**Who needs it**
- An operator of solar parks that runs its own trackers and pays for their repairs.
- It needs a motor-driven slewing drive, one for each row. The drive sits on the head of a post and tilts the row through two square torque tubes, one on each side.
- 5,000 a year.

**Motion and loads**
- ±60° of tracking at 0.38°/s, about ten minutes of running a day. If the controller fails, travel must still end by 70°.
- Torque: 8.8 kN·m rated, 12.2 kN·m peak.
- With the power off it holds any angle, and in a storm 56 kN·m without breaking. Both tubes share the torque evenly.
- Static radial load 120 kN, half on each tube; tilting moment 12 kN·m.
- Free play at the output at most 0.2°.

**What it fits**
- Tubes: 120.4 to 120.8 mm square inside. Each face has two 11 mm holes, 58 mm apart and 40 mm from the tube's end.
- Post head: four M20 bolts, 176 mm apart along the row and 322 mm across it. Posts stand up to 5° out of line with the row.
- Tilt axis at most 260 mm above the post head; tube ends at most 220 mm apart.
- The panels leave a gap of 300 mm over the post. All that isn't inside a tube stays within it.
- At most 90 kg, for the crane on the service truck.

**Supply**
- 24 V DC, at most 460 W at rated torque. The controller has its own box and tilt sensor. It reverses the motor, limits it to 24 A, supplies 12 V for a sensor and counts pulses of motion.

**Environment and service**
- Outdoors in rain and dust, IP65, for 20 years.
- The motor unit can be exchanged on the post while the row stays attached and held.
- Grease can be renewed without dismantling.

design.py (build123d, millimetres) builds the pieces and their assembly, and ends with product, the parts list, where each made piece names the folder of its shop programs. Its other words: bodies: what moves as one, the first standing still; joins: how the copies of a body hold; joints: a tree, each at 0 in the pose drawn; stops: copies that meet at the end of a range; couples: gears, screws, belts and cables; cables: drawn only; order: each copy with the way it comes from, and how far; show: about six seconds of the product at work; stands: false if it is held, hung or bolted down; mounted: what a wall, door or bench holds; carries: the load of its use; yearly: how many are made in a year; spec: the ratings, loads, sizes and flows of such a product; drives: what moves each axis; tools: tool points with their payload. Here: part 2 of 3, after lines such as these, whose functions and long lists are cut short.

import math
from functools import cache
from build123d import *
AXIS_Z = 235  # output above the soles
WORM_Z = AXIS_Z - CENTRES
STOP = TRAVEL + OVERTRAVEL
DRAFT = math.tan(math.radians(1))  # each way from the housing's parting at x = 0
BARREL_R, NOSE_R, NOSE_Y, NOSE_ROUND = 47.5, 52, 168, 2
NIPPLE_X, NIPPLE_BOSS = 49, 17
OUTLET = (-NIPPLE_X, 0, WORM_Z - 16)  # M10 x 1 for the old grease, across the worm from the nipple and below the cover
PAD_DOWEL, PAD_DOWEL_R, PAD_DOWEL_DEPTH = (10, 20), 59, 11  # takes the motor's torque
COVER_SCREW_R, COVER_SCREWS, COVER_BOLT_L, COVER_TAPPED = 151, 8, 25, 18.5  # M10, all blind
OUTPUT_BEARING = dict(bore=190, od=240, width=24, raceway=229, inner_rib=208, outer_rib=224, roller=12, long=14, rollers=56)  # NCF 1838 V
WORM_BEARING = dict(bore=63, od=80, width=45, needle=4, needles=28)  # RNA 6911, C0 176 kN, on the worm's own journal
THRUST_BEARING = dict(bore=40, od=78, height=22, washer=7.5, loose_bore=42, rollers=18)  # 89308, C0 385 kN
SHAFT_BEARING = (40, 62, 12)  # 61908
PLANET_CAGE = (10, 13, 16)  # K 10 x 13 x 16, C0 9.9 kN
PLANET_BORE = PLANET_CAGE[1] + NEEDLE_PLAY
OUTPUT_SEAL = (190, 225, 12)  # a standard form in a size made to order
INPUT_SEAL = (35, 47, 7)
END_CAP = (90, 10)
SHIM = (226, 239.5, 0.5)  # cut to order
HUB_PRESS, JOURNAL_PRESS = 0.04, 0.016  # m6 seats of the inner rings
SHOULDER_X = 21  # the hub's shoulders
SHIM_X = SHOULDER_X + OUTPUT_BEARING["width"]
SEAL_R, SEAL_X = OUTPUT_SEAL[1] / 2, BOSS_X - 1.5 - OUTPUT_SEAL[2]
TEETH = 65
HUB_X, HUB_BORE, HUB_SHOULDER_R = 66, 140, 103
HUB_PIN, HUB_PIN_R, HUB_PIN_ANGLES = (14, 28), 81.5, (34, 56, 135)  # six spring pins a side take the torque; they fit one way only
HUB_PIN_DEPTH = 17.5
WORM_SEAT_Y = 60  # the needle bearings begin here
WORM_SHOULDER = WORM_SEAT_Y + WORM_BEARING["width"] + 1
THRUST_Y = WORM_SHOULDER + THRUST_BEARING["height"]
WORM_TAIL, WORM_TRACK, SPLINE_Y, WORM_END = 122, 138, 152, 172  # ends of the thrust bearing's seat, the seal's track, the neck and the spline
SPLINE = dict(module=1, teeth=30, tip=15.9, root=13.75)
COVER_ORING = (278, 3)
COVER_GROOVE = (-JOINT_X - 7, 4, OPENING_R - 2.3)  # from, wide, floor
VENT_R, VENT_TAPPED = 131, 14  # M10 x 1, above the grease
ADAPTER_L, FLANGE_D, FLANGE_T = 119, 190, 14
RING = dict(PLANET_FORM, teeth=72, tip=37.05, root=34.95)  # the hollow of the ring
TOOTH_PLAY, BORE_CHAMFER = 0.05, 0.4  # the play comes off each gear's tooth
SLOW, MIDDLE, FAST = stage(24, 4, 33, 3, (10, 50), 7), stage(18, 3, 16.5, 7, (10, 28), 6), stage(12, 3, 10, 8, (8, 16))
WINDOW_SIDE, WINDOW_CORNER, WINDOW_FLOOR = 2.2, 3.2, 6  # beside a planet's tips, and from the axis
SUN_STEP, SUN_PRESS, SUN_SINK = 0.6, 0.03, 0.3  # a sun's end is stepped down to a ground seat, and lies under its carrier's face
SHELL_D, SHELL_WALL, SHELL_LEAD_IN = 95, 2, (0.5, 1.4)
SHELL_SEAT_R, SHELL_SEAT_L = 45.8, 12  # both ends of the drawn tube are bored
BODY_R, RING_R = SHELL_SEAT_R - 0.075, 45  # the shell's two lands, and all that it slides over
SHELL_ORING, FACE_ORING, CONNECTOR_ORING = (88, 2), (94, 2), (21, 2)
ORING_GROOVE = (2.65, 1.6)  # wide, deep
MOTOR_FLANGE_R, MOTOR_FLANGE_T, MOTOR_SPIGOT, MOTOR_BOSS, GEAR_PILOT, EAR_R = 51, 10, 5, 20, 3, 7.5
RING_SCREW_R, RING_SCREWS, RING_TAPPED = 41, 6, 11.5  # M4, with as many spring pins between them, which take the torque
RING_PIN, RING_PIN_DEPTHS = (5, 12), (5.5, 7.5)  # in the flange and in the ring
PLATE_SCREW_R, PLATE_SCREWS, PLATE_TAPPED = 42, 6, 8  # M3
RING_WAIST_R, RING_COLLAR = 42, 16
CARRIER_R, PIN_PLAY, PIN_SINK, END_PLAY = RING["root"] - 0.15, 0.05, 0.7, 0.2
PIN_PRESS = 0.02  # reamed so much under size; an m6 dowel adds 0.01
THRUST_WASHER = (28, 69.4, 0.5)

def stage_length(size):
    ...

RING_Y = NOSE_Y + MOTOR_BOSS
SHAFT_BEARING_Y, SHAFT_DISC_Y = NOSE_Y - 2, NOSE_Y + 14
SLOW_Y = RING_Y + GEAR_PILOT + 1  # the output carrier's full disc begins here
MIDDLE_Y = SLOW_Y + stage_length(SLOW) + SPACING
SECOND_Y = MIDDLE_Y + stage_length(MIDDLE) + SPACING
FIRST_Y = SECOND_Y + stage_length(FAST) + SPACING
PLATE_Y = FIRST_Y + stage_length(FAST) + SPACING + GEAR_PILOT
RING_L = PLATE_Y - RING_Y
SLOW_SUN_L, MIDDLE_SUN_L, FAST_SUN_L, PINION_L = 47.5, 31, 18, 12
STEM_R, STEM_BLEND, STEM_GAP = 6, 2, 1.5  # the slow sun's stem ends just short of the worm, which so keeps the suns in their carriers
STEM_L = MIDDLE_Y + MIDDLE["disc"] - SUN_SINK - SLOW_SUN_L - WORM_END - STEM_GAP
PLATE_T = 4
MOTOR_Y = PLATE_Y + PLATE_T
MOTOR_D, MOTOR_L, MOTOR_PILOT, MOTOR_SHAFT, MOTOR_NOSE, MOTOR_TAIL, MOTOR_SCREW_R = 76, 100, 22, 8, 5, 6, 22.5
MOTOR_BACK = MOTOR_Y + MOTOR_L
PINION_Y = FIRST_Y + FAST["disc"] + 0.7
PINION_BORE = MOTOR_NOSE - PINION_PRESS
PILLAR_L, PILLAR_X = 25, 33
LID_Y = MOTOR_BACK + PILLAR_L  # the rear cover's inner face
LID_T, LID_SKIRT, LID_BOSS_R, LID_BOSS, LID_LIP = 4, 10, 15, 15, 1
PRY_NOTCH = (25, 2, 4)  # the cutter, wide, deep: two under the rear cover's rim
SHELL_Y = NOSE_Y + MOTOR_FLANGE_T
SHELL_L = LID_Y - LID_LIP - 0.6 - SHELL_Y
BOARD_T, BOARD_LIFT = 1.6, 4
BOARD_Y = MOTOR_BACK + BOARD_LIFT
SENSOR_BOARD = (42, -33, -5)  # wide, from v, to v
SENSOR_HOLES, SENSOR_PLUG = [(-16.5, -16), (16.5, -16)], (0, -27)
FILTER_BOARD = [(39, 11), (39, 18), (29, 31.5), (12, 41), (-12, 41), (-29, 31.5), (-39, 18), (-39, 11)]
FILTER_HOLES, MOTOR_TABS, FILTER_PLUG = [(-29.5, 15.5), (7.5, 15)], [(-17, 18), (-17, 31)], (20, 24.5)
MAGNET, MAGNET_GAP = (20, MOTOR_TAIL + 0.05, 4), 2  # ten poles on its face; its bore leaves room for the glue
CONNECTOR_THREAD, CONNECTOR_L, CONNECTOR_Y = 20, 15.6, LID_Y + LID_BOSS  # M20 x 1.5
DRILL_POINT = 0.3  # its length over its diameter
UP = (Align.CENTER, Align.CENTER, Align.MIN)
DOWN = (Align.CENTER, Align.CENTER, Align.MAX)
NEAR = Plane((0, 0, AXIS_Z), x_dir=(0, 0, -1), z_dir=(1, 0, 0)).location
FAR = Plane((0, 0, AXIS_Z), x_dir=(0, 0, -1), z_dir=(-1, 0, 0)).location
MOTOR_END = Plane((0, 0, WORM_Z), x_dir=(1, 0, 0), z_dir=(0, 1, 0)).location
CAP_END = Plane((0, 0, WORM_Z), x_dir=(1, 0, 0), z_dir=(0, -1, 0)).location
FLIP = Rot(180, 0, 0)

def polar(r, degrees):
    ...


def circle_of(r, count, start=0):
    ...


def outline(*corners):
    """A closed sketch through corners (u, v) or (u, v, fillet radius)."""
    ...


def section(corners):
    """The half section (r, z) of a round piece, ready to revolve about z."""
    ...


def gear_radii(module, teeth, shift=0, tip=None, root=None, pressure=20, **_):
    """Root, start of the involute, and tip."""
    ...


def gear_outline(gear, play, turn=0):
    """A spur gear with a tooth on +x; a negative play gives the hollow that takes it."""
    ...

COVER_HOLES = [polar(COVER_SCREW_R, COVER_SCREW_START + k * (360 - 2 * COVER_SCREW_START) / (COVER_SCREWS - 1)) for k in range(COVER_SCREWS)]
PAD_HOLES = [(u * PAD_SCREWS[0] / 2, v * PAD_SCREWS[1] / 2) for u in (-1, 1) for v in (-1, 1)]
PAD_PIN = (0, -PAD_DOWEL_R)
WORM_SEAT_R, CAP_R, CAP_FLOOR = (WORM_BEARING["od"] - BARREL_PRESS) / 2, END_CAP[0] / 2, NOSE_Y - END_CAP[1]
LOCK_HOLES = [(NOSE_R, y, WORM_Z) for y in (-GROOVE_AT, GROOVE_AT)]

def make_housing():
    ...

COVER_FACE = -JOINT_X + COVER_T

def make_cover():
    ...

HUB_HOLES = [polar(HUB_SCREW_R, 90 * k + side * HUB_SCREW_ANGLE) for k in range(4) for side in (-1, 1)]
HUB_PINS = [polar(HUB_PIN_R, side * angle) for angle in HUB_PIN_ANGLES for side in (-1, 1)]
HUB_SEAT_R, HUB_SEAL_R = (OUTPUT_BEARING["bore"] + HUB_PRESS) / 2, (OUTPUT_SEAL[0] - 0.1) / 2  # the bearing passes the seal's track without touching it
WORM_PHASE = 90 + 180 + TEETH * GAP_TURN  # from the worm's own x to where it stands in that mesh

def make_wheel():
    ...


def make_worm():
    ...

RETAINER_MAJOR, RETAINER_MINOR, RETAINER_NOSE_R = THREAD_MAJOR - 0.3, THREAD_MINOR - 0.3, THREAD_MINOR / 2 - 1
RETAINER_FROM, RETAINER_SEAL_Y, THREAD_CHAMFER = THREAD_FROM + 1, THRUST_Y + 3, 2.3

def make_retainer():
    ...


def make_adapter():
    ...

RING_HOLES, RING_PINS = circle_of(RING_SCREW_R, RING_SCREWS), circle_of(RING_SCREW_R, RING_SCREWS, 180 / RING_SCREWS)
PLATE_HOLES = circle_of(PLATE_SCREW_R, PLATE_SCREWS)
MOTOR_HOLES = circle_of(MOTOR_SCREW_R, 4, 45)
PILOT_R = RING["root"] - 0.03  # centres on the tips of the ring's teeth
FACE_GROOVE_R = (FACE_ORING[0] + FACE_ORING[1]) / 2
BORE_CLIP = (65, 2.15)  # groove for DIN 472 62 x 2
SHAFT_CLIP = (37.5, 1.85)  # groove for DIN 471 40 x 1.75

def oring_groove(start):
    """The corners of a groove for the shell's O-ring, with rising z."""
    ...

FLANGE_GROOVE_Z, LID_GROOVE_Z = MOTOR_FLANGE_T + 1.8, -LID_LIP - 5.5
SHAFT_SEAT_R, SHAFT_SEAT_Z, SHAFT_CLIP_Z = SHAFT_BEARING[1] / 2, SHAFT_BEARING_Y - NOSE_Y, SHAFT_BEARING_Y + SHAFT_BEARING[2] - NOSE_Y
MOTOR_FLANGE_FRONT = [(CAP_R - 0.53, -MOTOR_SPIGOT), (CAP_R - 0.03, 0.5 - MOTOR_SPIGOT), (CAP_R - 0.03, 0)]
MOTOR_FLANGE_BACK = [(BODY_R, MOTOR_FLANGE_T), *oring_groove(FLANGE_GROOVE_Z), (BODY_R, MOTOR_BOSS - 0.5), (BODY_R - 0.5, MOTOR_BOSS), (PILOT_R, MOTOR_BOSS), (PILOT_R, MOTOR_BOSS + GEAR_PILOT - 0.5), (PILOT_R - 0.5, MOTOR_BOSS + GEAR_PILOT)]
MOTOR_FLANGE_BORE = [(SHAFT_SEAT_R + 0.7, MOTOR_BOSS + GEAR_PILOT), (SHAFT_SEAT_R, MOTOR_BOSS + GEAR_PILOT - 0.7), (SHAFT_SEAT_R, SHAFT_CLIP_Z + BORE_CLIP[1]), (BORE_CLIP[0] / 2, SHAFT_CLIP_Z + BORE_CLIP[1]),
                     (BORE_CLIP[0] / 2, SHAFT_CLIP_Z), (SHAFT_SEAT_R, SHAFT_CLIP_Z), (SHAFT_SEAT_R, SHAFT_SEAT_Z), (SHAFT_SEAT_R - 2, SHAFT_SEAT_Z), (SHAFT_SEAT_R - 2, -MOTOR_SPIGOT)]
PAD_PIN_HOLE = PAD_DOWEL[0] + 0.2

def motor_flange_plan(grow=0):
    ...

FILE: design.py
def make_motor_flange():
    with BuildPart() as flange:
        extrude(motor_flange_plan(), MOTOR_FLANGE_T)
        revolve(section([(0, -MOTOR_SPIGOT), *MOTOR_FLANGE_FRONT, *MOTOR_FLANGE_BACK, (0, MOTOR_BOSS + GEAR_PILOT)]), Axis.Z)
        revolve(section([(0, MOTOR_BOSS + GEAR_PILOT), *MOTOR_FLANGE_BORE, (0, -MOTOR_SPIGOT)]), Axis.Z, mode=Mode.SUBTRACT)
        with BuildSketch():
            Circle(FACE_GROOVE_R + ORING_GROOVE[0] / 2)
            Circle(FACE_GROOVE_R - ORING_GROOVE[0] / 2, mode=Mode.SUBTRACT)
        extrude(amount=ORING_GROOVE[1], mode=Mode.SUBTRACT)
        for places, d in ((PAD_HOLES, 9), ([PAD_PIN], PAD_PIN_HOLE), (RING_HOLES, 4.3)):
            with Locations(*places):
                Hole(d / 2)
        with Locations(*[(u, v, MOTOR_BOSS) for u, v in RING_PINS]):
            Hole(RING_PIN[0] / 2, RING_PIN_DEPTHS[0])
    return flange.part


RING_OUTSIDE = [(RING_R - 0.5, 0), (RING_R, 0.5), (RING_R, RING_COLLAR), (RING_WAIST_R, RING_COLLAR + 8), (RING_WAIST_R, RING_L - RING_COLLAR - 8), (RING_R, RING_L - RING_COLLAR), (RING_R, RING_L - 0.5), (RING_R - 0.5, RING_L)]
RING_TURN = 180 / RING["teeth"]


def make_ring_gear():
    with BuildPart() as ring:
        revolve(section([(0, 0), *RING_OUTSIDE, (0, RING_L)]), Axis.Z)
        extrude(gear_outline(RING, -TOOTH_PLAY, RING_TURN), RING_L, mode=Mode.SUBTRACT)
        with Locations(*RING_HOLES):
            Hole(4 / 2, RING_TAPPED)
        with Locations(*RING_PINS):
            Hole(RING_PIN[0] / 2, RING_PIN_DEPTHS[1])
        with Locations(*[(u, v, RING_L) for u, v in PLATE_HOLES]):
            Hole(3 / 2, PLATE_TAPPED)
    return ring.part


def pins(size):
    return circle_of(size["orbit"], size["count"])


def window(size):
    """A planet's way into a cage, (across, along the axis) about the planet's middle."""
    with BuildSketch(mode=Mode.PRIVATE) as opening:
        RectangleRounded(2 * (gear_radii(**size["planet"])[2] + WINDOW_SIDE), size["face"] + 2 * END_PLAY, WINDOW_CORNER)
    return opening.sketch


def planet_middle(size):
    return size["disc"] + END_PLAY + size["face"] / 2


def carrier_cuts(size, start, through):
    """What a carrier whose disc begins at z = start loses: its windows, if it is a cage, and the seats of its pins, down to z = through."""
    end, d = start + (stage_length(size) if size["cheek"] else size["disc"]), size["pin"][0]
    with BuildPart(mode=Mode.PRIVATE) as cuts:
        for k in range(size["count"] if size["cheek"] else 0):
            extrude(Rot(0, 0, 360 * k / size["count"]) * Pos(WINDOW_FLOOR, 0, start + planet_middle(size)) * Plane.YZ.location * window(size), CARRIER_R)
        with Locations(*[(u, v, end) for u, v in pins(size)]):
            Cylinder((d - PIN_PRESS) / 2, end - through, align=DOWN)
            Cone(d / 2 - 0.1, d / 2 + BORE_CHAMFER, BORE_CHAMFER + 0.1, align=DOWN)
        with Locations(*[(u, v, through) for u, v in pins(size)]):
            Cone(0, d / 2 - 0.15, DRILL_POINT * (d - 0.3), align=DOWN)
    return cuts.part


# The output carrier's z is the distance from the middle of the drive. Its hollow hub takes the worm's spline.
SHAFT_R, SHAFT_SHOULDER_R, SHAFT_DISC_R, CAGE_R = (SHAFT_BEARING[0] + JOURNAL_PRESS) / 2, 22, SHAFT_SEAT_R - 0.7, CARRIER_R - 0.8
SLOW_END, SHAFT_SHOULDER_Y = SLOW_Y + stage_length(SLOW), SHAFT_BEARING_Y + SHAFT_BEARING[2]
SHAFT_GROOVE = [(SHAFT_R, SHAFT_BEARING_Y - SHAFT_CLIP[1]), (SHAFT_CLIP[0] / 2, SHAFT_BEARING_Y - SHAFT_CLIP[1]), (SHAFT_CLIP[0] / 2, SHAFT_BEARING_Y), (SHAFT_R, SHAFT_BEARING_Y)]
SHAFT_SECTION = [(SHAFT_R - 1, SPLINE_Y), (SHAFT_R - 0.2, SPLINE_Y + 2), (SHAFT_R - 0.2, SHAFT_BEARING_Y - 7), (SHAFT_R, SHAFT_BEARING_Y - 6), *SHAFT_GROOVE, (SHAFT_R, SHAFT_SHOULDER_Y), (SHAFT_SHOULDER_R, SHAFT_SHOULDER_Y),
                 (SHAFT_SHOULDER_R, SHAFT_DISC_Y, 1.5), (SHAFT_DISC_R, SHAFT_DISC_Y), (SHAFT_DISC_R, SLOW_Y), (CAGE_R, SLOW_Y), (CAGE_R, SLOW_END - 0.5), (CAGE_R - 0.5, SLOW_END)]
SPLINE_HOLLOW = dict(SPLINE, tip=SPLINE["tip"] + 0.25, root=SPLINE["root"] + 0.25)
SLOW_MOUTH_R = SPLINE_HOLLOW["tip"] + 0.35  # the broach and the sun pass the rear cheek
SHAFT_BORE = [(SLOW_MOUTH_R, SLOW_END), (SLOW_MOUTH_R, SLOW_Y + SLOW["disc"]), (SPLINE_HOLLOW["root"], SLOW_Y + SLOW["disc"]), (SPLINE_HOLLOW["root"], SPLINE_Y + 2.5), (SLOW_MOUTH_R, SPLINE_Y)]


def make_output_carrier():
    with BuildPart() as carrier:
        revolve(section(SHAFT_SECTION + SHAFT_BORE), Axis.Z)
        extrude(Pos(0, 0, SPLINE_Y) * gear_outline(dict(SPLINE_HOLLOW, root=SPLINE_HOLLOW["root"] - 0.1), -TOOTH_PLAY / 2, -WORM_PHASE), SLOW_END - SPLINE_Y, mode=Mode.SUBTRACT)
        add(carrier_cuts(SLOW, SLOW_Y, SHAFT_DISC_Y - 0.5), mode=Mode.SUBTRACT)
    return carrier.part


def sun_turn(size):
    """A sun stands half a tooth on where its planets have an odd number of teeth."""
    return size["planet"]["teeth"] % 2 * 180 / size["sun"]["teeth"]


def sun_hollow(size):
    """The broached hollow that drives that stage's sun by its flanks, and grips it by its ground tips."""
    root, _, tip = gear_radii(**size["sun"])
    return dict(size["sun"], tip=tip - SUN_STEP - SUN_PRESS / 2, root=root + 0.15)


def carrier_section(size, drives):
    """The outside and the inside of a carrier that bears the sun of the stage that it drives, each from z = 0 up."""
    hollow, high = sun_hollow(drives), stage_length(size) if size["cheek"] else size["disc"]
    outside = [(CARRIER_R - 0.5, 0), (CARRIER_R, 0.5), (CARRIER_R, high - 0.5), (CARRIER_R - 0.5, high)]
    mouth = [(hollow["root"], size["disc"]), (hollow["tip"] + 0.5, size["disc"]), (hollow["tip"] + 0.5, high)] if size["cheek"] else [(hollow["root"], high)]
    return outside, [(hollow["root"] + 0.5, 0), (hollow["root"], 0.5), *mouth]


def planet_carrier(size, drives):
    outside, inside = carrier_section(size, drives)
    hollow = sun_hollow(drives)
    with BuildPart() as carrier:
        revolve(section(outside + inside[::-1]), Axis.Z)
        extrude(gear_outline(dict(hollow, root=hollow["root"] - 0.1), TOOTH_PLAY - 0.02, sun_turn(drives)), size["disc"] + 1, mode=Mode.SUBTRACT)
        add(carrier_cuts(size, 0, -1), mode=Mode.SUBTRACT)
    return carrier.part


def make_middle_carrier():
    return planet_carrier(MIDDLE, SLOW)


def make_second_carrier():
    return planet_carrier(FAST, MIDDLE)


def make_carrier():
    return planet_carrier(FAST, FAST)


def gear_blank(gear, length, seat=0):
    """The outside from z = 0 up, with chamfered tips; a sun has a stepped seat of that length at the top."""
    tip = gear_radii(**gear)[2]
    top = tip - SUN_STEP if seat else tip
    return [(tip - 0.5, 0), (tip, 0.5), *([(tip, length - seat), (top, length - seat)] if seat else []), (top, length - 0.5), (top - 0.5, length)]


def spur_gear(gear, length, bore=0, seat=0):
    r = bore / 2
    inside = [(r + BORE_CHAMFER, length), (r, length - BORE_CHAMFER), (r, BORE_CHAMFER), (r + BORE_CHAMFER, 0)] if bore else [(0, length), (0, 0)]
    with BuildPart() as part:
        extrude(gear_outline(dict(gear, tip=gear_radii(**gear)[2] + 0.05), TOOTH_PLAY), length)
        revolve(section(gear_blank(gear, length, seat) + inside), Axis.Z, mode=Mode.INTERSECT)
    return part.part


SUN_STEM = [(STEM_R - 0.5, -STEM_L), (STEM_R, 0.5 - STEM_L), (STEM_R, 0, STEM_BLEND)]


def make_slow_sun():
    with BuildPart() as part:
        add(spur_gear(SLOW["sun"], SLOW_SUN_L, seat=MIDDLE["disc"] - SUN_SINK))
        revolve(section([(0, -STEM_L), *SUN_STEM, (STEM_R + 2 * STEM_BLEND, 0), (0, STEM_BLEND)]), Axis.Z)
    return part.part


def make_middle_sun():
    return spur_gear(MIDDLE["sun"], MIDDLE_SUN_L, seat=FAST["disc"] - SUN_SINK)


def make_fast_sun():
    return spur_gear(FAST["sun"], FAST_SUN_L, seat=FAST["disc"] - SUN_SINK)


def make_motor_pinion():
    return spur_gear(FAST["sun"], PINION_L, PINION_BORE)


def make_slow_planet():
    return spur_gear(SLOW["planet"], SLOW["face"], PLANET_BORE)


def make_middle_planet():
    return spur_gear(MIDDLE["planet"], MIDDLE["face"], PLANET_BORE)


def make_fast_planet():
    with BuildPart() as planet:
        extrude(gear_outline(FAST["planet"], TOOTH_PLAY), FAST["face"])
        Hole((FAST["pin"][0] + PIN_PLAY) / 2)
    return planet.part


def make_thrust_washer():
    with BuildPart() as washer:
        Cylinder(THRUST_WASHER[1] / 2, THRUST_WASHER[2], align=UP)
        Hole(THRUST_WASHER[0] / 2)
    return washer.part


PLATE_R = RING_R
PLATE_SECTION = [(MOTOR_PILOT / 2, -GEAR_PILOT), (PILOT_R - 0.5, -GEAR_PILOT), (PILOT_R, 0.5 - GEAR_PILOT), (PILOT_R, 0), (PLATE_R, 0), (PLATE_R, PLATE_T - 0.5), (PLATE_R - 0.5, PLATE_T),
                 (MOTOR_PILOT / 2 + 0.5, PLATE_T), (MOTOR_PILOT / 2, PLATE_T - 0.5)]
SUNK_HEAD, PLATE_SINK = 11.2, 0.2  # ISO 10642 M5, and how far it lies under the face


def make_motor_plate():
    with BuildPart() as plate:
        revolve(section(PLATE_SECTION), Axis.Z)
        with Locations(*PLATE_HOLES):
            Hole(3.4 / 2)
        with Locations(*[Pos(u, v, -GEAR_PILOT) * FLIP for u, v in MOTOR_HOLES]):
            CounterSinkHole(5.5 / 2, SUNK_HEAD / 2 + PLATE_SINK, counter_sink_angle=90)
    return plate.part


SHELL_END = [(SHELL_SEAT_R + SHELL_LEAD_IN[0], 0), (SHELL_SEAT_R, SHELL_LEAD_IN[1]), (SHELL_SEAT_R, SHELL_SEAT_L), (SHELL_D / 2 - SHELL_WALL, SHELL_SEAT_L + 1)]


def make_motor_shell():
    with BuildPart() as shell:
        revolve(section([(SHELL_D / 2, 0), (SHELL_D / 2, SHELL_L), *[(r, SHELL_L - z) for r, z in SHELL_END], *SHELL_END[::-1]]), Axis.Z)
    return shell.part


# The rear cover's z = 0 is its inner face, which seats on the two pillars.
LID_INNER_R = BODY_R - 4.5
LID_SKIRT_SECTION = [(BODY_R - 0.6, -LID_SKIRT), (BODY_R, 1.5 - LID_SKIRT), *oring_groove(LID_GROOVE_Z), (BODY_R, -LID_LIP)]
PILLARS = [(side * PILLAR_X, 0) for side in (-1, 1)]
PRY_NOTCHES = [(0, side * (SHELL_D / 2 - PRY_NOTCH[2] + PRY_NOTCH[0] / 2)) for side in (-1, 1)]


def lid_section(skirt, port):
    """port: the corners (r, z) of the connector's hole."""
    slope = 2 * DRAFT
    return [*skirt, (SHELL_D / 2, -LID_LIP), (SHELL_D / 2 - (LID_T + LID_LIP) * slope, LID_T, 3), (LID_BOSS_R + (LID_BOSS - LID_T) * slope, LID_T, 1.5), (LID_BOSS_R, LID_BOSS, 1), *port,
            (LID_INNER_R, 0, 1.5), (LID_INNER_R + LID_SKIRT * 1.5 * slope, -LID_SKIRT)]


def make_rear_cover():
    with BuildPart() as lid:
        revolve(section(lid_section(LID_SKIRT_SECTION, [(CONNECTOR_THREAD / 2, LID_BOSS), (CONNECTOR_THREAD / 2, 0)])), Axis.Z)
        with Locations(*PILLARS):
            Hole(5.5 / 2)
        with Locations(*[(u, v, -LID_LIP) for u, v in PRY_NOTCHES]):
            Cylinder(PRY_NOTCH[0] / 2, PRY_NOTCH[1], align=UP, mode=Mode.SUBTRACT)
    return lid.part


# ---------------------------------------------------------------- Boards
SENSOR_OUTLINE = [(u * SENSOR_BOARD[0] / 2, v) for u, v in ((-1, SENSOR_BOARD[1]), (1, SENSOR_BOARD[1]), (1, SENSOR_BOARD[2]), (-1, SENSOR_BOARD[2]))]
TAB_D = 2.5


def make_sensor_board():
    with BuildPart() as board:
        extrude(outline(*SENSOR_OUTLINE), BOARD_T)
        with Locations(*SENSOR_HOLES):
            Hole(3.2 / 2)
    return board.part


def make_filter_board():
    with BuildPart() as board:
        extrude(outline(*FILTER_BOARD), BOARD_T)
        with Locations(*FILTER_HOLES):
            Hole(3.2 / 2)
        with Locations(*MOTOR_TABS):
            Hole(TAB_D / 2 + 0.1)
    return board.part


# ---------------------------------------------------------------- Bought parts
ROLLER_RIB = (OUTPUT_BEARING["width"] - OUTPUT_BEARING["long"]) / 2


def make_output_outer_ring():
    """Its one rib, at the top, takes the thrust."""
    outer, track, rib, width = OUTPUT_BEARING["od"] / 2, OUTPUT_BEARING["raceway"] / 2 + 0.04, OUTPUT_BEARING["outer_rib"] / 2, OUTPUT_BEARING["width"]
    with BuildPart() as ring:
        revolve(section([(track, 0), (outer, 0, 1.5), (outer, width, 1.5), (rib, width), (rib, width - ROLLER_RIB + 0.04), (track, width - ROLLER_RIB + 0.04)]), Axis.Z)
    return ring.part


def make_output_inner_ring():
    """With its full complement of rollers between two ribs."""
    bore, rib, width, roller = OUTPUT_BEARING["bore"] / 2, OUTPUT_BEARING["inner_rib"] / 2, OUTPUT_BEARING["width"], OUTPUT_BEARING["roller"]
    pitch = (OUTPUT_BEARING["raceway"] - roller) / 2
    track = pitch - roller / 2 + 0.05
    with BuildPart() as ring:
        revolve(section([(bore, 0, 1.5), (rib, 0), (rib, ROLLER_RIB), (track, ROLLER_RIB), (track, width - ROLLER_RIB), (rib, width - ROLLER_RIB), (rib, width), (bore, width, 1.5)]), Axis.Z)
        with Locations(*[(u, v, width / 2) for u, v in circle_of(pitch, OUTPUT_BEARING["rollers"], 1)]):
            Cylinder(roller / 2, OUTPUT_BEARING["long"])
    return ring.part


def make_worm_bearing():
    bore, outer, width, needle = WORM_BEARING["bore"] / 2, WORM_BEARING["od"] / 2, WORM_BEARING["width"], WORM_BEARING["needle"]
    track, rib = bore + needle, 4
    with BuildPart() as ring:
        revolve(section([(bore + 1.5, 0), (outer, 0, 1), (outer, width, 1), (bore + 1.5, width), (bore + 1.5, width - rib), (track, width - rib), (track, rib), (bore + 1.5, rib)]), Axis.Z)
        with Locations(*[(u, v, z) for u, v in circle_of(track - needle / 2 + 0.03, WORM_BEARING["needles"], 1) for z in (0.3 * width, 0.7 * width)]):
            Cylinder(needle / 2, 0.36 * width)
    return ring.part


def make_thrust_rollers():
    bore, outer, washer = THRUST_BEARING["bore"] / 2, THRUST_BEARING["od"] / 2, THRUST_BEARING["washer"]
    roller, middle = THRUST_BEARING["height"] - 2 * washer, THRUST_BEARING["height"] / 2
    with BuildPart() as ring:
        revolve(section([(bore, 0, 0.8), (outer, 0, 0.8), (outer, washer), (bore, washer)]), Axis.Z)
        revolve(section([(bore + 0.2, middle - 2), (outer - 0.3, middle - 2), (outer - 0.3, middle + 2), (bore + 0.2, middle + 2)]), Axis.Z)
        with Locations(*[Rot(0, 0, 360 * (k + 0.5) / THRUST_BEARING["rollers"]) * Pos((bore + outer) / 2, 0, middle - 0.04) * Rot(0, 90, 0) for k in range(THRUST_BEARING["rollers"])]):
            Cylinder(roller / 2, 2 * roller)
    return ring.part


def make_planet_cage():
    bore, outer, width = PLANET_CAGE
    pitch = (bore + outer) / 4 - 0.01
    with BuildPart() as cage:
        Cylinder(pitch + 0.35, width, align=UP)
        Hole(pitch - 0.35)
        with Locations(*[(u, v, width / 2) for u, v in circle_of(pitch, 12, 15)]):
            Cylinder(pitch - bore / 2, width - 3)
    return cage.part


def lip_seal(shaft, outer, w):
    """A rubber-covered shaft seal with a dust lip; its air side lies on z = 0."""
    r, h = shaft / 2, (outer - shaft) / 2
    case = [(0.95, 0), (1, 0.1), (1, 0.9), (0.93, 1), (0.76, 1), (0.72, 0.95), (0.72, 0.28)]
    lips = [(0.3, 0.28), (0.25, 0.42), (0.3, 0.56), (0.41, 0.66), (0.3, 0.76), (0.36, 0.88), (0.23, 0.95), (0, 0.72), (0.205, 0.28), (0, 0.16), (0, 0.12), (0.08, 0)]
    with BuildPart() as seal:
        revolve(section([(r + a * h, b * w) for a, b in case] + [(r + a * w, b * w) for a, b in lips]), Axis.Z)
    return seal.part


def plain_ring(bore, outer, high):
    with BuildPart() as ring:
        Cylinder(outer / 2, high, align=UP)
        Hole(bore / 2)
    return ring.part


def oring(bore, cord):
    with BuildPart() as ring:
        Torus((bore + cord) / 2, cord / 2)
    return ring.part


def dowel(d, length):
    with BuildPart() as pin:
        revolve(section([(0, 0), (d / 2 - 0.4, 0), (d / 2, 1.5), (d / 2, length, 0.6), (0, length)]), Axis.Z)
    return pin.part


def spring_pin(d, length, wall):
    """As fitted; its slot faces +y."""
    with BuildPart() as pin:
        revolve(section([(d / 2 - wall, 0), (d / 2 - 0.3 * wall, 0), (d / 2, 0.8 * wall), (d / 2, length - 0.8 * wall), (d / 2 - 0.3 * wall, length), (d / 2 - wall, length)]), Axis.Z)
        Box(0.6 * wall, d, length, align=(Align.CENTER, Align.MIN, Align.MIN), mode=Mode.SUBTRACT)
    return pin.part


def hexagon(across, z):
    with BuildSketch(Plane.XY.offset(z), mode=Mode.PRIVATE) as sketch:
        RegularPolygon(across / 2, 6, major_radius=False)
    return sketch.sketch


def screw(d, length, head, key, depth):
    """A screw with its bearing face on z = 0; head: the corners (r, z) from the shank to the top; key: its hexagon socket."""
    top = head[-1][1]
    with BuildPart() as part:
        revolve(section([(0, -length), (d / 2 - 0.5, -length), (d / 2, 0.5 - length), *head, (0, top)]), Axis.Z)
        extrude(hexagon(key, top), -depth, mode=Mode.SUBTRACT)
    return part.part


def cap_screw(d, length):
    head, key = {3: (5.5, 2.5), 4: (7, 3), 5: (8.5, 4), 8: (13, 6), 14: (21, 12)}[d]
    return screw(d, length, [(d / 2, 0), (head / 2, 0), (head / 2, 0.9 * d), (head / 2 - 0.1 * d, d)], key, 0.55 * d)


def make_cover_bolt():
    with BuildPart() as bolt:
        extrude(hexagon(15, 0), 9.2)
        Cone(23, 7.1, 9.2, align=UP, mode=Mode.INTERSECT)
        revolve(section([(0, -COVER_BOLT_L), (4, -COVER_BOLT_L), (5, 1.5 - COVER_BOLT_L), (5, 0), (11.15, 0), (11.15, 1.5), (7.5, 3.1), (0, 3.1)]), Axis.Z)
    return bolt.part


def make_lock_screw():
    """Its brass tip, on z = 0, presses on a crest of the retainer's thread."""
    with BuildPart() as lock:
        revolve(section([(0, 0), (1, 0), (1.2, 0.2), (1.2, 1.2), (2, 1.2), (2.5, 1.7), (2.5, 7.5), (2, 8), (0, 8)]), Axis.Z)
        extrude(hexagon(2.5, 8), -2, mode=Mode.SUBTRACT)
    return lock.part


def make_end_cap():
    r, h = END_CAP[0] / 2, END_CAP[1]
    with BuildPart() as cap:
        revolve(section([(0, h), (r, h, 0.8), (r, 1), (r - 0.5, 0), (r - 3, 0), (r - 3, h - 2.5, 1), (0, h - 2.5)]), Axis.Z)
    return cap.part


def make_grease_nipple():
    with BuildPart() as nipple:
        revolve(section([(1.25, -5.5), (3.4, -5.5), (4, -4.9), (4, 0), (3, 3), (2.45, 4.4), (2.45, 5.8), (3.25, 6.8), (3.25, 7.9), (1.6, 10.5), (0, 10.5), (0, 3), (1.25, 3)]), Axis.Z)
        extrude(hexagon(9, 0), 3)
    return nipple.part


def make_bore_circlip():
    outer = BORE_CLIP[0] / 2
    with BuildPart() as clip:
        with BuildSketch():
            Circle(outer)
            with Locations((0, -1.1)):
                Circle(outer - 4.4, mode=Mode.SUBTRACT)
            with Locations((-6.6, 4.9 - outer), (6.6, 4.9 - outer)):
                Circle(3)
                Circle(1.25, mode=Mode.SUBTRACT)
            Rectangle(8.1, 2 * outer, align=(Align.CENTER, Align.MAX), mode=Mode.SUBTRACT)
        extrude(amount=2)
    return clip.part


def make_shaft_circlip():
    inner = SHAFT_CLIP[0] / 2
    with BuildPart() as clip:
        with BuildSketch():
            with Locations((0, 0.9)):
                Circle(inner + 3.5)
            with Locations((-5.3, -inner - 2.4), (5.3, -inner - 2.4)):
                Circle(2.9)
                Circle(1.25, mode=Mode.SUBTRACT)
            Circle(inner, mode=Mode.SUBTRACT)
            Rectangle(5.6, 2 * inner, align=(Align.CENTER, Align.MAX), mode=Mode.SUBTRACT)
        extrude(amount=1.75)
    return clip.part


# The motor's mounting face is z = 0.
ARMATURE_R, ARMATURE = 27, (14, 74)
MAGNET_Y = BOARD_Y + BOARD_T + MAGNET_GAP


def make_motor_stator():
    with BuildPart() as stator:
        revolve(section([(MOTOR_SHAFT / 2 + 0.02, -2.5), (MOTOR_PILOT / 2 - 0.03, -2.5), (MOTOR_PILOT / 2 - 0.03, 0), (MOTOR_D / 2, 0, 1), (MOTOR_D / 2, MOTOR_L, 1), (MOTOR_TAIL / 2 + 0.02, MOTOR_L), (MOTOR_TAIL / 2 + 0.02, MOTOR_L - 12),
                         (ARMATURE_R + 0.5, MOTOR_L - 12), (ARMATURE_R + 0.5, ARMATURE[0] - 2), (MOTOR_SHAFT / 2 + 0.02, ARMATURE[0] - 2)]), Axis.Z)
        with Locations(*[(u, v, MOTOR_L) for u, v in SENSOR_HOLES + FILTER_HOLES]):
            Cylinder(3.25, BOARD_LIFT, align=UP)
            with Locations((0, 0, BOARD_LIFT)):
                Hole(3 / 2, 9)
        with Locations(*[(u, v, MOTOR_L) for u, v in MOTOR_TABS]):  # the two brush terminals
            Cylinder(2.5, 1.5, align=UP)
            Cylinder(TAB_D / 2, BOARD_LIFT + BOARD_T + 1.5, align=UP)
        with Locations(*MOTOR_HOLES):
            Hole(5 / 2, 10)
        with Locations(*[(u, v, MOTOR_L) for u, v in PILLARS]):
            Hole(5 / 2, 10)
    return stator.part


def make_motor_rotor():
    front, rear = PINION_Y - MOTOR_Y, MAGNET_Y + MAGNET[2] - MOTOR_Y
    with BuildPart() as rotor:
        revolve(section([(0, front), (MOTOR_NOSE / 2 - 0.4, front), (MOTOR_NOSE / 2, front + 0.8), (MOTOR_NOSE / 2, front + PINION_L), (MOTOR_SHAFT / 2, front + PINION_L),
                         (MOTOR_SHAFT / 2, ARMATURE[0] - 1.9), (7, ARMATURE[0] - 1.9), (7, ARMATURE[0]), (ARMATURE_R, ARMATURE[0], 4), (ARMATURE_R, ARMATURE[1], 4),
                         (11, ARMATURE[1]), (11, MOTOR_L - 12.1), (MOTOR_TAIL / 2, MOTOR_L - 12.1), (MOTOR_TAIL / 2, rear - 0.5), (MOTOR_TAIL / 2 - 0.5, rear), (0, rear)]), Axis.Z)
    return rotor.part


def make_pillar():
    with BuildPart() as pillar:
        extrude(hexagon(8, 0), PILLAR_L)
        Cylinder(5 / 2, 8, align=DOWN)
        with Locations((0, 0, PILLAR_L)):
            Hole(5 / 2, 10)
    return pillar.part


# The connector's collar seats on z = 0. Two power pins and four signal pins.
POWER_PINS, SIGNAL_PINS, PIN_TAIL = [(-2.5, -2.4), (-2.5, 2.4)], [(2.5, -4.5), (4, -1.5), (4, 1.5), (2.5, 4.5)], 13


def make_connector():
    groove, deep = CONNECTOR_THREAD / 2 + ORING_GROOVE[0], ORING_GROOVE[1]
    with BuildPart() as plug:
        revolve(section([(0, -9), (CONNECTOR_THREAD / 2 - 1, -9), (CONNECTOR_THREAD / 2, -8), (CONNECTOR_THREAD / 2, deep), (groove, deep), (groove, 0), (13.8, 0), (13.8, 2.5),
                         (11, 2.5), (11, 15), (10.4, CONNECTOR_L), (8.5, CONNECTOR_L), (8.5, 5), (0, 5)]), Axis.Z)
        extrude(hexagon(24, 2.5), 2.5)
        with Locations((0, -8.5, 5)):
            Box(2.5, 3, 10, align=UP)  # its key
        for places, d in ((POWER_PINS, 3), (SIGNAL_PINS, 1.2)):
            with Locations(*[(u, v, -PIN_TAIL) for u, v in places]):
                Cylinder(d / 2, PIN_TAIL + 13, align=UP)
    return plug.part


def make_connector_cap():
    with BuildPart() as cap:
        revolve(section([(11, -8), (13.5, -8), (13.5, 2, 1), (2.5, 2), (2.5, 4), (0, 4), (0, 0), (11, 0)]), Axis.Z)
        with Locations((0, 0, -3.5)):
            with PolarLocations(13.6, 8):
                Box(1.6, 3, 8)
    return cap.part


# ---------------------------------------------------------------- Assembly
def behind(y, u=0, v=0):
    """A place in the gear motor, y from the middle of the drive."""
    return MOTOR_END * Pos(u, v, y)


def planets(size, y):
    """The planets of the stage that begins at y, each turned so that it meshes with sun and ring."""
    teeth = size["planet"]["teeth"]
    return [behind(y + size["disc"] + END_PLAY, *at) * Rot(0, 0, 180 / teeth + 360 * k / size["count"] * (1 - RING["teeth"] / teeth)) for k, at in enumerate(pins(size))]


def sun(size, y, length):
    """The sun of that stage, pressed into the disc that ends at y."""
    return behind(y - SUN_SINK - length) * Rot(0, 0, sun_turn(size))


def cage_places(size, y, rows):
    return [behind(y + planet_middle(size) + (k - rows / 2) * PLANET_CAGE[2], u, v) for u, v in pins(size) for k in range(rows)]


def round_about(u, v, z):
    """A spring pin's place, with its slot along the load."""
    return Pos(u, v, z) * Rot(0, 0, math.degrees(math.atan2(v, u)))


SIDES, ENDS = (NEAR, FAR), (CAP_END, MOTOR_END)
WORM_PLACE = MOTOR_END * Rot(0, 0, -WORM_PHASE)
WASHER = (15, 24, 2.5)  # ISO 7092, hardened
SEAL_WASHER = (5.2, 10, 1.2)

if __name__ == "__main__":
    adapter, retainer, thrust_washer, planet_cage = make_adapter(), make_retainer(), make_thrust_washer(), make_planet_cage()
    slow_planet, middle_planet, fast_planet = make_slow_planet(), make_middle_planet(), make_fast_planet()
    outer_ring, inner_ring, worm_bearing, thrust_rollers = make_output_outer_ring(), make_output_inner_ring(), make_worm_bearing(), make_thrust_rollers()
    housing_washer = plain_ring(THRUST_BEARING["loose_bore"], THRUST_BEARING["od"], THRUST_BEARING["washer"])
    output_seal, shim, washer, shell_oring, seal_washer = lip_seal(2 * HUB_SEAL_R, *OUTPUT_SEAL[1:]), plain_ring(*SHIM), plain_ring(*WASHER), oring(*SHELL_ORING), plain_ring(*SEAL_WASHER)
    slow_pin, middle_pin, fast_pin, hub_pin, ring_pin = dowel(*SLOW["pin"]), dowel(*MIDDLE["pin"]), dowel(*FAST["pin"]), spring_pin(*HUB_PIN, 3), spring_pin(*RING_PIN, 1)
    pillar, cover_bolt = make_pillar(), make_cover_bolt()
    m14, m8, m5, m4, m3_long, m3 = cap_screw(14, 45), cap_screw(8, 25), cap_screw(5, 12), cap_screw(4, 35), cap_screw(3, 10), cap_screw(3, 8)
    lock_screw, sunk_screw = make_lock_screw(), screw(5, 16, [(2.5, -3.1), (SUNK_HEAD / 2, 0)], 3, 2.2)
    assembly = Compound(children=[
        make_housing(),  # Housing-1
        FAR * make_cover(),  # Cover-1
        NEAR * make_wheel(),  # Wheel-1
        WORM_PLACE * make_worm(),  # Worm-1
        *[side * Pos(0, 0, HUB_X) * adapter for side in SIDES],  # Adapter
        *[end * retainer for end in ENDS],  # Retainer
        *[side * Pos(0, 0, SHOULDER_X) * outer_ring for side in SIDES],  # Output bearing outer ring
        *[side * Pos(0, 0, SHOULDER_X) * inner_ring for side in SIDES],  # Output bearing inner ring
        *[side * Pos(0, 0, SHIM_X) * shim for side in SIDES],  # Shim
        *[side * Pos(0, 0, SEAL_X + OUTPUT_SEAL[2]) * FLIP * output_seal for side in SIDES],  # Output seal
        *[end * Pos(0, 0, WORM_SEAT_Y) * worm_bearing for end in ENDS],  # Worm bearing
        *[end * Pos(0, 0, WORM_SHOULDER) * thrust_rollers for end in ENDS],  # Thrust bearing rollers
        *[end * Pos(0, 0, THRUST_Y) * FLIP * housing_washer for end in ENDS],  # Thrust bearing washer
        behind(RETAINER_SEAL_Y + INPUT_SEAL[2]) * FLIP * lip_seal(*INPUT_SEAL),  # Input seal-1
        CAP_END * Pos(0, 0, CAP_FLOOR) * make_end_cap(),  # End cap-1
        *[Plane((RETAINER_MAJOR / 2, y, z), z_dir=(1, 0, 0)).location * lock_screw for _, y, z in LOCK_HOLES],  # Lock screw, thread lock
        Plane((NIPPLE_X, 0, WORM_Z), z_dir=(1, 0, 0)).location * make_grease_nipple(),  # Grease nipple-1
        FAR * Pos(-VENT_R, 0, COVER_FACE) * screw(10, 8, [(5, 0), (7, 0), (7, 2.5), (6.5, 3)], 5, 5),  # Vent plug-1
        Plane(OUTLET, z_dir=(-1, 0, 0)).location * screw(10, 8, [(5, 0), (7, 0), (7, 2.5), (6.5, 3)], 5, 5),  # Outlet plug-1
        FAR * Pos(0, 0, COVER_GROOVE[0] + COVER_GROOVE[1] / 2) * oring(*COVER_ORING),  # Cover O-ring-1
        *[FAR * Pos(u, v, COVER_FACE) * cover_bolt for u, v in COVER_HOLES],  # Cover bolt, thread lock
        *[side * round_about(u, v, HUB_X - HUB_PIN_DEPTH) * hub_pin for side in SIDES for u, v in HUB_PINS],  # Adapter pin
        *[side * Pos(u, v, HUB_X + FLANGE_T) * washer for side in SIDES for u, v in HUB_HOLES],  # Adapter washer
        *[side * Pos(u, v, HUB_X + FLANGE_T + WASHER[2]) * m14 for side in SIDES for u, v in HUB_HOLES],  # Adapter screw, thread lock
        behind(NOSE_Y) * make_motor_flange(),  # Motor flange-1
        behind(NOSE_Y + ORING_GROOVE[1] / 2) * oring(*FACE_ORING),  # Flange O-ring-1
        *[behind(SHELL_Y, u, v) * m8 for u, v in PAD_HOLES],  # Flange screw, thread lock
        behind(NOSE_Y - PAD_DOWEL_DEPTH, *PAD_PIN) * dowel(*PAD_DOWEL),  # Flange dowel-1
        behind(SHAFT_BEARING_Y) * plain_ring(SHAFT_BEARING[0], 47, SHAFT_BEARING[2]),  # Shaft bearing inner ring-1
        behind(SHAFT_BEARING_Y) * plain_ring(47.1, *SHAFT_BEARING[1:]),  # Shaft bearing outer ring-1
        behind(SHAFT_SHOULDER_Y) * make_bore_circlip(),  # Bore circlip-1
        behind(SHAFT_BEARING_Y) * FLIP * make_shaft_circlip(),  # Shaft circlip-1
        MOTOR_END * make_output_carrier(),  # Output carrier-1
        behind(RING_Y) * make_ring_gear(),  # Ring gear-1

        *[MOTOR_END * round_about(u, v, RING_Y - RING_PIN_DEPTHS[0]) * ring_pin for u, v in RING_PINS],  # Ring pin
        *[behind(NOSE_Y - MOTOR_SPIGOT, u, v) * FLIP * m4 for u, v in RING_HOLES],  # Ring screw, thread lock
        *[behind(SLOW_END - PIN_SINK - SLOW["pin"][1], u, v) * slow_pin for u, v in pins(SLOW)],  # Slow pin
        *[place * slow_planet for place in planets(SLOW, SLOW_Y)],  # Slow planet
        sun(SLOW, MIDDLE_Y + MIDDLE["disc"], SLOW_SUN_L) * make_slow_sun(),  # Slow sun-1
        behind(MIDDLE_Y) * make_middle_carrier(),  # Middle carrier-1
        *[behind(MIDDLE_Y + stage_length(MIDDLE) - PIN_SINK - MIDDLE["pin"][1], u, v) * middle_pin for u, v in pins(MIDDLE)],  # Middle pin
        *[place * middle_planet for place in planets(MIDDLE, MIDDLE_Y)],  # Middle planet
        *[place * planet_cage for place in cage_places(SLOW, SLOW_Y, 2) + cage_places(MIDDLE, MIDDLE_Y, 1)],  # Needle cage
        sun(MIDDLE, SECOND_Y + FAST["disc"], MIDDLE_SUN_L) * make_middle_sun(),  # Middle sun-1
        behind(SECOND_Y) * make_second_carrier(),  # Second carrier-1
        sun(FAST, FIRST_Y + FAST["disc"], FAST_SUN_L) * make_fast_sun(),  # Fast sun-1
        behind(FIRST_Y) * make_carrier(),  # Carrier-1
        *[behind(y + PIN_SINK, u, v) * fast_pin for y in (SECOND_Y, FIRST_Y) for u, v in pins(FAST)],  # Fast pin
        *[place * fast_planet for y in (SECOND_Y, FIRST_Y) for place in planets(FAST, y)],  # Fast planet
        *[behind(y - END_PLAY) * FLIP * thrust_washer for y in (MIDDLE_Y, SECOND_Y, FIRST_Y, PLATE_Y - GEAR_PILOT)],  # Thrust washer
        behind(PLATE_Y) * make_motor_plate(),  # Motor plate-1
        *[behind(MOTOR_Y, u, v) * m3_long for u, v in PLATE_HOLES],  # Plate screw, thread lock
        behind(MOTOR_Y) * make_motor_stator(),  # Motor stator-1
        behind(MOTOR_Y) * make_motor_rotor(),  # Motor rotor-1
        *[behind(PLATE_Y - GEAR_PILOT + PLATE_SINK, u, v) * FLIP * sunk_screw for u, v in MOTOR_HOLES],  # Motor screw, thread lock
        behind(PINION_Y) * make_motor_pinion(),  # Motor pinion-1
        behind(BOARD_Y) * make_sensor_board(),  # Sensor board-1
        behind(BOARD_Y) * make_filter_board(),  # Filter board-1
        *[behind(BOARD_Y + BOARD_T, u, v) * m3 for u, v in SENSOR_HOLES + FILTER_HOLES],  # Board screw, thread lock
        behind(MAGNET_Y) * plain_ring(MAGNET[1], MAGNET[0], MAGNET[2]),  # Encoder magnet-1
        *[behind(MOTOR_BACK, u, v) * pillar for u, v in PILLARS],  # Pillar
        behind(SHELL_Y) * make_motor_shell(),  # Motor shell-1
        *[behind(y + ORING_GROOVE[0] / 2) * shell_oring for y in (NOSE_Y + FLANGE_GROOVE_Z, LID_Y + LID_GROOVE_Z)],  # Shell O-ring
        behind(LID_Y) * make_rear_cover(),  # Rear cover-1
        *[behind(LID_Y + LID_T, u, v) * seal_washer for u, v in PILLARS],  # Sealing washer
        *[behind(LID_Y + LID_T + SEAL_WASHER[2], u, v) * m5 for u, v in PILLARS],  # Rear screw, thread lock
        behind(CONNECTOR_Y) * make_connector(),  # Connector-1
        behind(CONNECTOR_Y + ORING_GROOVE[1] / 2) * oring(*CONNECTOR_ORING),  # Connector O-ring-1
        behind(CONNECTOR_Y + CONNECTOR_L) * make_connector_cap(),  # Connector cap-1
    ])


def copies(name, first, last=None):
    """copies("Pin", 3) is Pin-1 to Pin-3; copies("Pin", 4, 6) is Pin-4 to Pin-6."""
    return [f"{name}-{k}" for k in (range(first, last + 1) if last else range(1, first + 1))]


def made(folder, material, finish):
    return {"folder": folder, "material": material, "finish": finish}


def bought(name, finish, material, grams=None, **more):
    return {"bought": name, "finish": finish, "material": material, **({"grams": grams} if grams else {}), **more}


def thread(male, d, pitch, start, end, u=0, v=0):
    return {"male": male, "d": d, "pitch": pitch, "from": [u, v, start], "to": [u, v, end]}


def point(y, u=0, v=0):
    return [u, y, WORM_Z - v]


def put(names, way, travel, **more):
    return {"put": [names] if isinstance(names, str) else names, "from": way, "travel": travel, **more}


def wire(d, colour, *points):
    return {"d": d, "finish": f"{colour} plastic", "through": [["frame", *p] for p in points]}


def loop(y, *places):
    """A service loop round the motor's axis, through places (u, v, heading in degrees)."""
    return [[point(y, u, v), [polar(1, heading)[0], 0, -polar(1, heading)[1]]] for u, v, heading in places]


X, Y, MINUS_X, MINUS_Y = [1, 0, 0], [0, 1, 0], [-1, 0, 0], [0, -1, 0]
GREY, BLACK, STEEL = "#b4b6b6 paint", "#26272a paint", "steel"
PHOSPHATED = "blackened steel"  # a dark phosphate coat
IRON, CASE_STEEL, ALLOY_STEEL, BEARING_STEEL = "ductile iron", "case-hardening steel 16MnCr5", "alloy steel 42CrMo4", "bearing steel 100Cr6"
MOTOR = "brushed DC motor 24 V 360 W short-time duty, 4050 rpm, 0.85 N m, 76 x 100, thermal cut-out, shaft at both ends"
OUTPUT_ROLLER, WORM_THRUST = "full complement cylindrical roller bearing NCF 1838 V, 190 x 240 x 24", "cylindrical roller thrust bearing 89308, 40 x 78 x 22"
SHAFT_BALL = "deep groove ball bearing 61908-2RS, 40 x 62 x 12"
RATED, PEAK, HOLDING, SPEED, RADIAL = 8800, 12200, 56000, 0.38, 120000  # N m three times, degrees a second, N

# The reducer from the worm back to the motor: a stage, where it begins, what carries its planets, the planets, and the sun that drives them with its body.
STAGES = [(SLOW, SLOW_Y, "output carrier", copies("Slow planet", 4), "Slow sun-1", "carrier 3"), (MIDDLE, MIDDLE_Y, "carrier 3", copies("Middle planet", 3), "Middle sun-1", "carrier 2"),
          (FAST, SECOND_Y, "carrier 2", copies("Fast planet", 3), "Fast sun-1", "carrier 1"), (FAST, FIRST_Y, "carrier 1", copies("Fast planet", 4, 6), "Motor pinion-1", "rotor")]
# Each carrier, with what is pressed into it.
CARRIERS = {"output carrier": ["Output carrier-1", *copies("Slow pin", 4)], "carrier 3": ["Middle carrier-1", "Slow sun-1", *copies("Middle pin", 3)],
            "carrier 2": ["Second carrier-1", "Middle sun-1", *copies("Fast pin", 3)], "carrier 1": ["Carrier-1", "Fast sun-1", *copies("Fast pin", 4, 6)]}
RIDERS = {"output carrier": [*copies("Needle cage", 8), "Shaft bearing inner ring-1", "Shaft circlip-1"], "carrier 3": copies("Needle cage", 9, 11)}
NEEDLES = {**{planet: copies("Needle cage", 2 * k + 1, 2 * k + 2) for k, planet in enumerate(copies("Slow planet", 4))}, **{planet: [f"Needle cage-{9 + k}"] for k, planet in enumerate(copies("Middle planet", 3))}}


def into_cage(size, names):
    """Each planet goes sideways into its window, with its needles in it."""
    return [put(f"@{planet.lower()}", [u / size["orbit"], 0, -v / size["orbit"]], 30) for planet, (u, v) in zip(names, pins(size))]


PIN_Y = CONNECTOR_Y - PIN_TAIL
POWER_MOUTH, SIGNAL_MOUTH = BOARD_Y + BOARD_T + 4.2, BOARD_Y + BOARD_T + 5.5
POWER_LOOP, SIGNAL_LOOP = POWER_MOUTH + 5, SIGNAL_MOUTH + 10  # the loops let the rear cover lift far enough to pull both plugs

product = {
    "name": "Solar tracker worm slewing drive",
    "yearly": 5000,
    "pieces": {
        "Housing": made("housing", IRON, GREY),
        "Cover": made("cover", IRON, GREY),
        "Wheel": made("wheel", ALLOY_STEEL, PHOSPHATED),
        "Worm": made("worm", ALLOY_STEEL, STEEL),
        "Adapter": made("adapter", IRON, GREY),
        "Retainer": made("retainer", "steel C45", PHOSPHATED),
        "Motor flange": made("motor_flange", "steel C45", BLACK),
        "Ring gear": made("ring_gear", ALLOY_STEEL, STEEL),
        "Output carrier": made("output_carrier", ALLOY_STEEL, STEEL),
        "Middle carrier": made("middle_carrier", ALLOY_STEEL, STEEL),
        "Second carrier": made("second_carrier", ALLOY_STEEL, STEEL),
        "Carrier": made("carrier", ALLOY_STEEL, STEEL),
        "Slow sun": made("slow_sun", CASE_STEEL, STEEL),
        "Middle sun": made("middle_sun", CASE_STEEL, STEEL),
        "Fast sun": made("fast_sun", CASE_STEEL, STEEL),
        "Motor pinion": made("motor_pinion", CASE_STEEL, STEEL),
        "Slow planet": made("slow_planet", CASE_STEEL, STEEL),
        "Middle planet": made("middle_planet", CASE_STEEL, STEEL),
        "Fast planet": made("fast_planet", "sintered steel", STEEL),
        "Thrust washer": made("thrust_washer", "spring steel", STEEL),
        "Motor plate": made("motor_plate", "aluminium 6061-T6", "aluminium"),
        "Motor shell": made("motor_shell", "aluminium 6063-T6", BLACK),
        "Rear cover": made("rear_cover", "aluminium A380", BLACK),
        "Sensor board": made("sensor_board", "FR4", "green plastic"),
        "Filter board": made("filter_board", "FR4", "green plastic"),
        "Output bearing outer ring": bought(OUTPUT_ROLLER, STEEL, BEARING_STEEL, 820),
        "Output bearing inner ring": bought(OUTPUT_ROLLER, STEEL, BEARING_STEEL, 1580),
        "Worm bearing": bought("needle roller bearing RNA 6911, 63 x 80 x 45", STEEL, BEARING_STEEL, 470),
        "Thrust bearing rollers": bought(WORM_THRUST, STEEL, BEARING_STEEL, 290),
        "Thrust bearing washer": bought(WORM_THRUST, STEEL, BEARING_STEEL, 195),
        "Shaft bearing inner ring": bought(SHAFT_BALL, STEEL, BEARING_STEEL, 42),
        "Shaft bearing outer ring": bought(SHAFT_BALL, STEEL, BEARING_STEEL, 70),
        "Needle cage": bought("needle roller and cage assembly K 10 x 13 x 16", STEEL, BEARING_STEEL, 2.2),
        "Shim": bought("shim ring 226 x 239.5 x 0.5, chosen for the end play", STEEL, "steel DC01"),
        # The lip seals and the cap have a steel case under their rubber, and the lips a garter spring
        "Output seal": bought("radial shaft seal DIN 3760 AS 190 x 225 x 12, NBR", "black rubber", "rubber NBR", 190),
        "Input seal": bought("radial shaft seal DIN 3760 AS 35 x 47 x 7, NBR", "black rubber", "rubber NBR", 9),
        "End cap": bought("sealing end cap 90 x 10, NBR on steel", "black rubber", "rubber NBR", 62),
        "Cover O-ring": bought("O-ring 278 x 3, NBR 70", "black rubber", "rubber NBR"),
        "Flange O-ring": bought("O-ring 94 x 2, NBR 70", "black rubber", "rubber NBR"),
        "Shell O-ring": bought("O-ring 88 x 2, NBR 70", "black rubber", "rubber NBR"),
        "Connector O-ring": bought("O-ring 21 x 2, NBR 70", "black rubber", "rubber NBR"),
        "Sealing washer": bought("bonded sealing washer M5, 5.2 x 10 x 1.2", "stainless steel", "stainless steel 304"),  # with a rubber lip in its bore
        "Grease nipple": bought("grease nipple DIN 71412 A M8 x 1", "zinc steel", "free-cutting steel 11SMnPb30", 4.4, threads=[thread(True, 8, 1, 0, -5.5)]),
        "Vent plug": bought("membrane vent plug M10 x 1, IP67", "stainless steel", "stainless steel 303", 7, threads=[thread(True, 10, 1, 0, -8)]),
        "Outlet plug": bought("screw plug M10 x 1 with captive NBR seal, socket 5", "zinc steel", "free-cutting steel 11SMnPb30", threads=[thread(True, 10, 1, 0, -8)]),
        "Lock screw, thread lock": bought("set screw with brass tip M5 x 8, socket 2.5", "blackened steel", "steel, 45H", 0.8, threads=[thread(True, 5, 0.8, 1.2, 8)]),
        "Cover bolt, thread lock": bought("hexagon flange bolt DIN 6921 M10 x 25, class 10.9, zinc flake", "zinc steel", "bolt steel 23MnB4", threads=[thread(True, 10, 1.5, 0, -COVER_BOLT_L)]),
        "Adapter washer": bought("plain washer ISO 7092 14, 15 x 24 x 2.5, 300 HV", "blackened steel", "steel C45"),
        "Adapter screw, thread lock": bought("socket head cap screw ISO 4762 M14 x 45, class 12.9, black zinc flake", "blackened steel", ALLOY_STEEL, threads=[thread(True, 14, 2, 0, -45)]),
        "Flange screw, thread lock": bought("socket head cap screw ISO 4762 M8 x 25, class 12.9, zinc flake", "zinc steel", ALLOY_STEEL, threads=[thread(True, 8, 1.25, 0, -25)]),
        "Ring screw, thread lock": bought("socket head cap screw ISO 4762 M4 x 35, class 12.9", "blackened steel", ALLOY_STEEL, threads=[thread(True, 4, 0.7, -15, -35)]),
        "Plate screw, thread lock": {"bought": "ISO4762 M3x10"},
        "Motor screw, thread lock": {"bought": "ISO10642 M5x16"},
        "Board screw, thread lock": {"bought": "ISO4762 M3x8"},
        "Rear screw, thread lock": {"bought": "ISO4762 M5x12", "finish": "stainless steel"},
        "Bore circlip": bought("circlip DIN 472 62 x 2", "blackened steel", "spring steel", flexible=True),
        "Shaft circlip": bought("circlip DIN 471 40 x 1.75", "blackened steel", "spring steel", flexible=True),
        "Adapter pin": bought("slotted spring pin ISO 8752 14 x 28, heavy duty, zinc flake", "zinc steel", "spring steel"),
        "Ring pin": bought("slotted spring pin ISO 8752 5 x 12, heavy duty", "blackened steel", "spring steel"),
        "Flange dowel": bought("hardened dowel pin ISO 8734 10 m6 x 20", STEEL, BEARING_STEEL),
        "Slow pin": bought("hardened dowel pin ISO 8734 10 m6 x 50", STEEL, BEARING_STEEL),
        "Middle pin": bought("hardened dowel pin ISO 8734 10 m6 x 28", STEEL, BEARING_STEEL),
        "Fast pin": bought("hardened dowel pin ISO 8734 8 m6 x 16", STEEL, BEARING_STEEL),
        "Motor stator": bought(MOTOR, "zinc steel", "steel DC01", 1250, threads=[
            *[thread(False, 5, 0.8, 0, 10, u, v) for u, v in MOTOR_HOLES], *[thread(False, 5, 0.8, MOTOR_L, MOTOR_L - 10, u, v) for u, v in PILLARS],
            *[thread(False, 3, 0.5, MOTOR_L + BOARD_LIFT, MOTOR_L + BOARD_LIFT - 9, u, v) for u, v in SENSOR_HOLES + FILTER_HOLES]]),
        "Motor rotor": bought(MOTOR, STEEL, "steel C45", 800),
        "Encoder magnet": bought("ten-pole encoder ring magnet 20 x 6 x 4, bonded ferrite, magnetised axially", "dark grey plastic", "ferrite", 4),
        "Pillar": bought("hexagon standoff M5 x 25, male and female", "zinc steel", "free-cutting steel 11SMnPb30", threads=[thread(True, 5, 0.8, -1.2, -8), thread(False, 5, 0.8, PILLAR_L, PILLAR_L - 10)]),
        "Connector": bought("round panel connector M20 x 1.5, IP67, 2 pins 30 A and 4 pins 5 A, keyed", "black plastic", "PA6-GF30", 18, threads=[thread(True, CONNECTOR_THREAD, 1.5, 0, -9), thread(True, 22, 1, 15, 7)]),
        "Connector cap": bought("tethered screw cap M22 x 1 for the connector", "blue plastic", "PA6", 4, threads=[thread(False, 22, 1, -8, 0)]),
    },
    "bodies": {
        "frame": ["Housing-1"],
        "output": ["Wheel-1", *copies("Adapter", 2), *copies("Output bearing inner ring", 2), *copies("Adapter pin", 12), *copies("Adapter washer", 16), *copies("Adapter screw, thread lock", 16)],
        "worm": ["Worm-1", *copies("Thrust bearing rollers", 2)],
        **{body: pieces + RIDERS.get(body, []) for body, pieces in CARRIERS.items()},
        "rotor": ["Motor rotor-1", "Motor pinion-1", "Encoder magnet-1"],
        **{planet.lower(): [planet] for _, _, _, names, _, _ in STAGES for planet in names},
    },
    "joins": [
        *[[ring, "Wheel-1", "press"] for ring in copies("Output bearing inner ring", 2)],
        *[[bearing, "Housing-1", "press"] for bearing in copies("Worm bearing", 2)],
        *[[rollers, "Worm-1", "press"] for rollers in copies("Thrust bearing rollers", 2)],
        *[[pin, piece, "press"] for k, pin in enumerate(copies("Adapter pin", 12)) for piece in ("Wheel-1", f"Adapter-{k // 6 + 1}")],
        *[[pin, piece, "press"] for pin in copies("Ring pin", RING_SCREWS) for piece in ("Motor flange-1", "Ring gear-1")],
        ["Flange dowel-1", "Housing-1", "press"],
        ["Output bearing outer ring-1", "Housing-1", "glue"],  # a medium-strength retaining compound
        ["Output bearing outer ring-2", "Cover-1", "glue"],
        ["Output seal-1", "Housing-1", "press"],
        ["Output seal-2", "Cover-1", "press"],
        ["Input seal-1", "Retainer-2", "press"],
        ["End cap-1", "Housing-1", "press"],
        ["Shaft bearing inner ring-1", "Output carrier-1", "press"],
        ["Shaft circlip-1", "Output carrier-1", "snap"],
        ["Bore circlip-1", "Motor flange-1", "snap"],
        *[[piece, pieces[0], "press"] for pieces in CARRIERS.values() for piece in pieces[1:]],
        ["Motor pinion-1", "Motor rotor-1", "press"],
        ["Encoder magnet-1", "Motor rotor-1", "glue"],
        ["Filter board-1", "Motor stator-1", "solder"],
    ],
    "joints": [
        {"name": "tilt", "type": "hinge", "on": "frame", "moves": "output", "at": [0, 0, AXIS_Z], "axis": X, "range": [-STOP, STOP]},
        # Carriers 1 to 3 have no bearing on the frame: they float on their planets
        *[{"name": body, "type": "hinge", "on": "frame", "moves": body, "at": point(y), "axis": Y}
          for body, y in zip(["worm", *CARRIERS, "rotor"], [0, SHAFT_BEARING_Y + SHAFT_BEARING[2] / 2, MIDDLE_Y, SECOND_Y, FIRST_Y, MOTOR_Y])],
        *[{"name": planet.lower(), "type": "hinge", "on": body, "moves": planet.lower(), "at": point(y + planet_middle(size), *at), "axis": Y}
          for size, y, body, names, _, _ in STAGES for planet, at in zip(names, pins(size))],
    ],
    "stops": [{"joint": "tilt", "at": end, "between": ["Wheel-1", "Housing-1"]} for end in (-STOP, STOP)],
    "couples": [
        {"follows": "worm", "drive": "tilt", "ratio": -TEETH, "between": ["Worm-1", "Wheel-1"]},
        {"follows": "output carrier", "drive": "worm", "ratio": 1, "between": ["Output carrier-1", "Worm-1"]},  # a spline, not a pair of gears
        *[couple for size, _, body, names, sun_copy, faster in STAGES for couple in (
            *[{"follows": planet.lower(), "drive": body, "ratio": -RING["teeth"] / size["planet"]["teeth"], "between": [planet, "Ring gear-1"]} for planet in names],
            {"follows": faster, "drive": names[0].lower(), "ratio": -size["ratio"] * size["planet"]["teeth"] / RING["teeth"], "between": [sun_copy, names[0]]})],
    ],
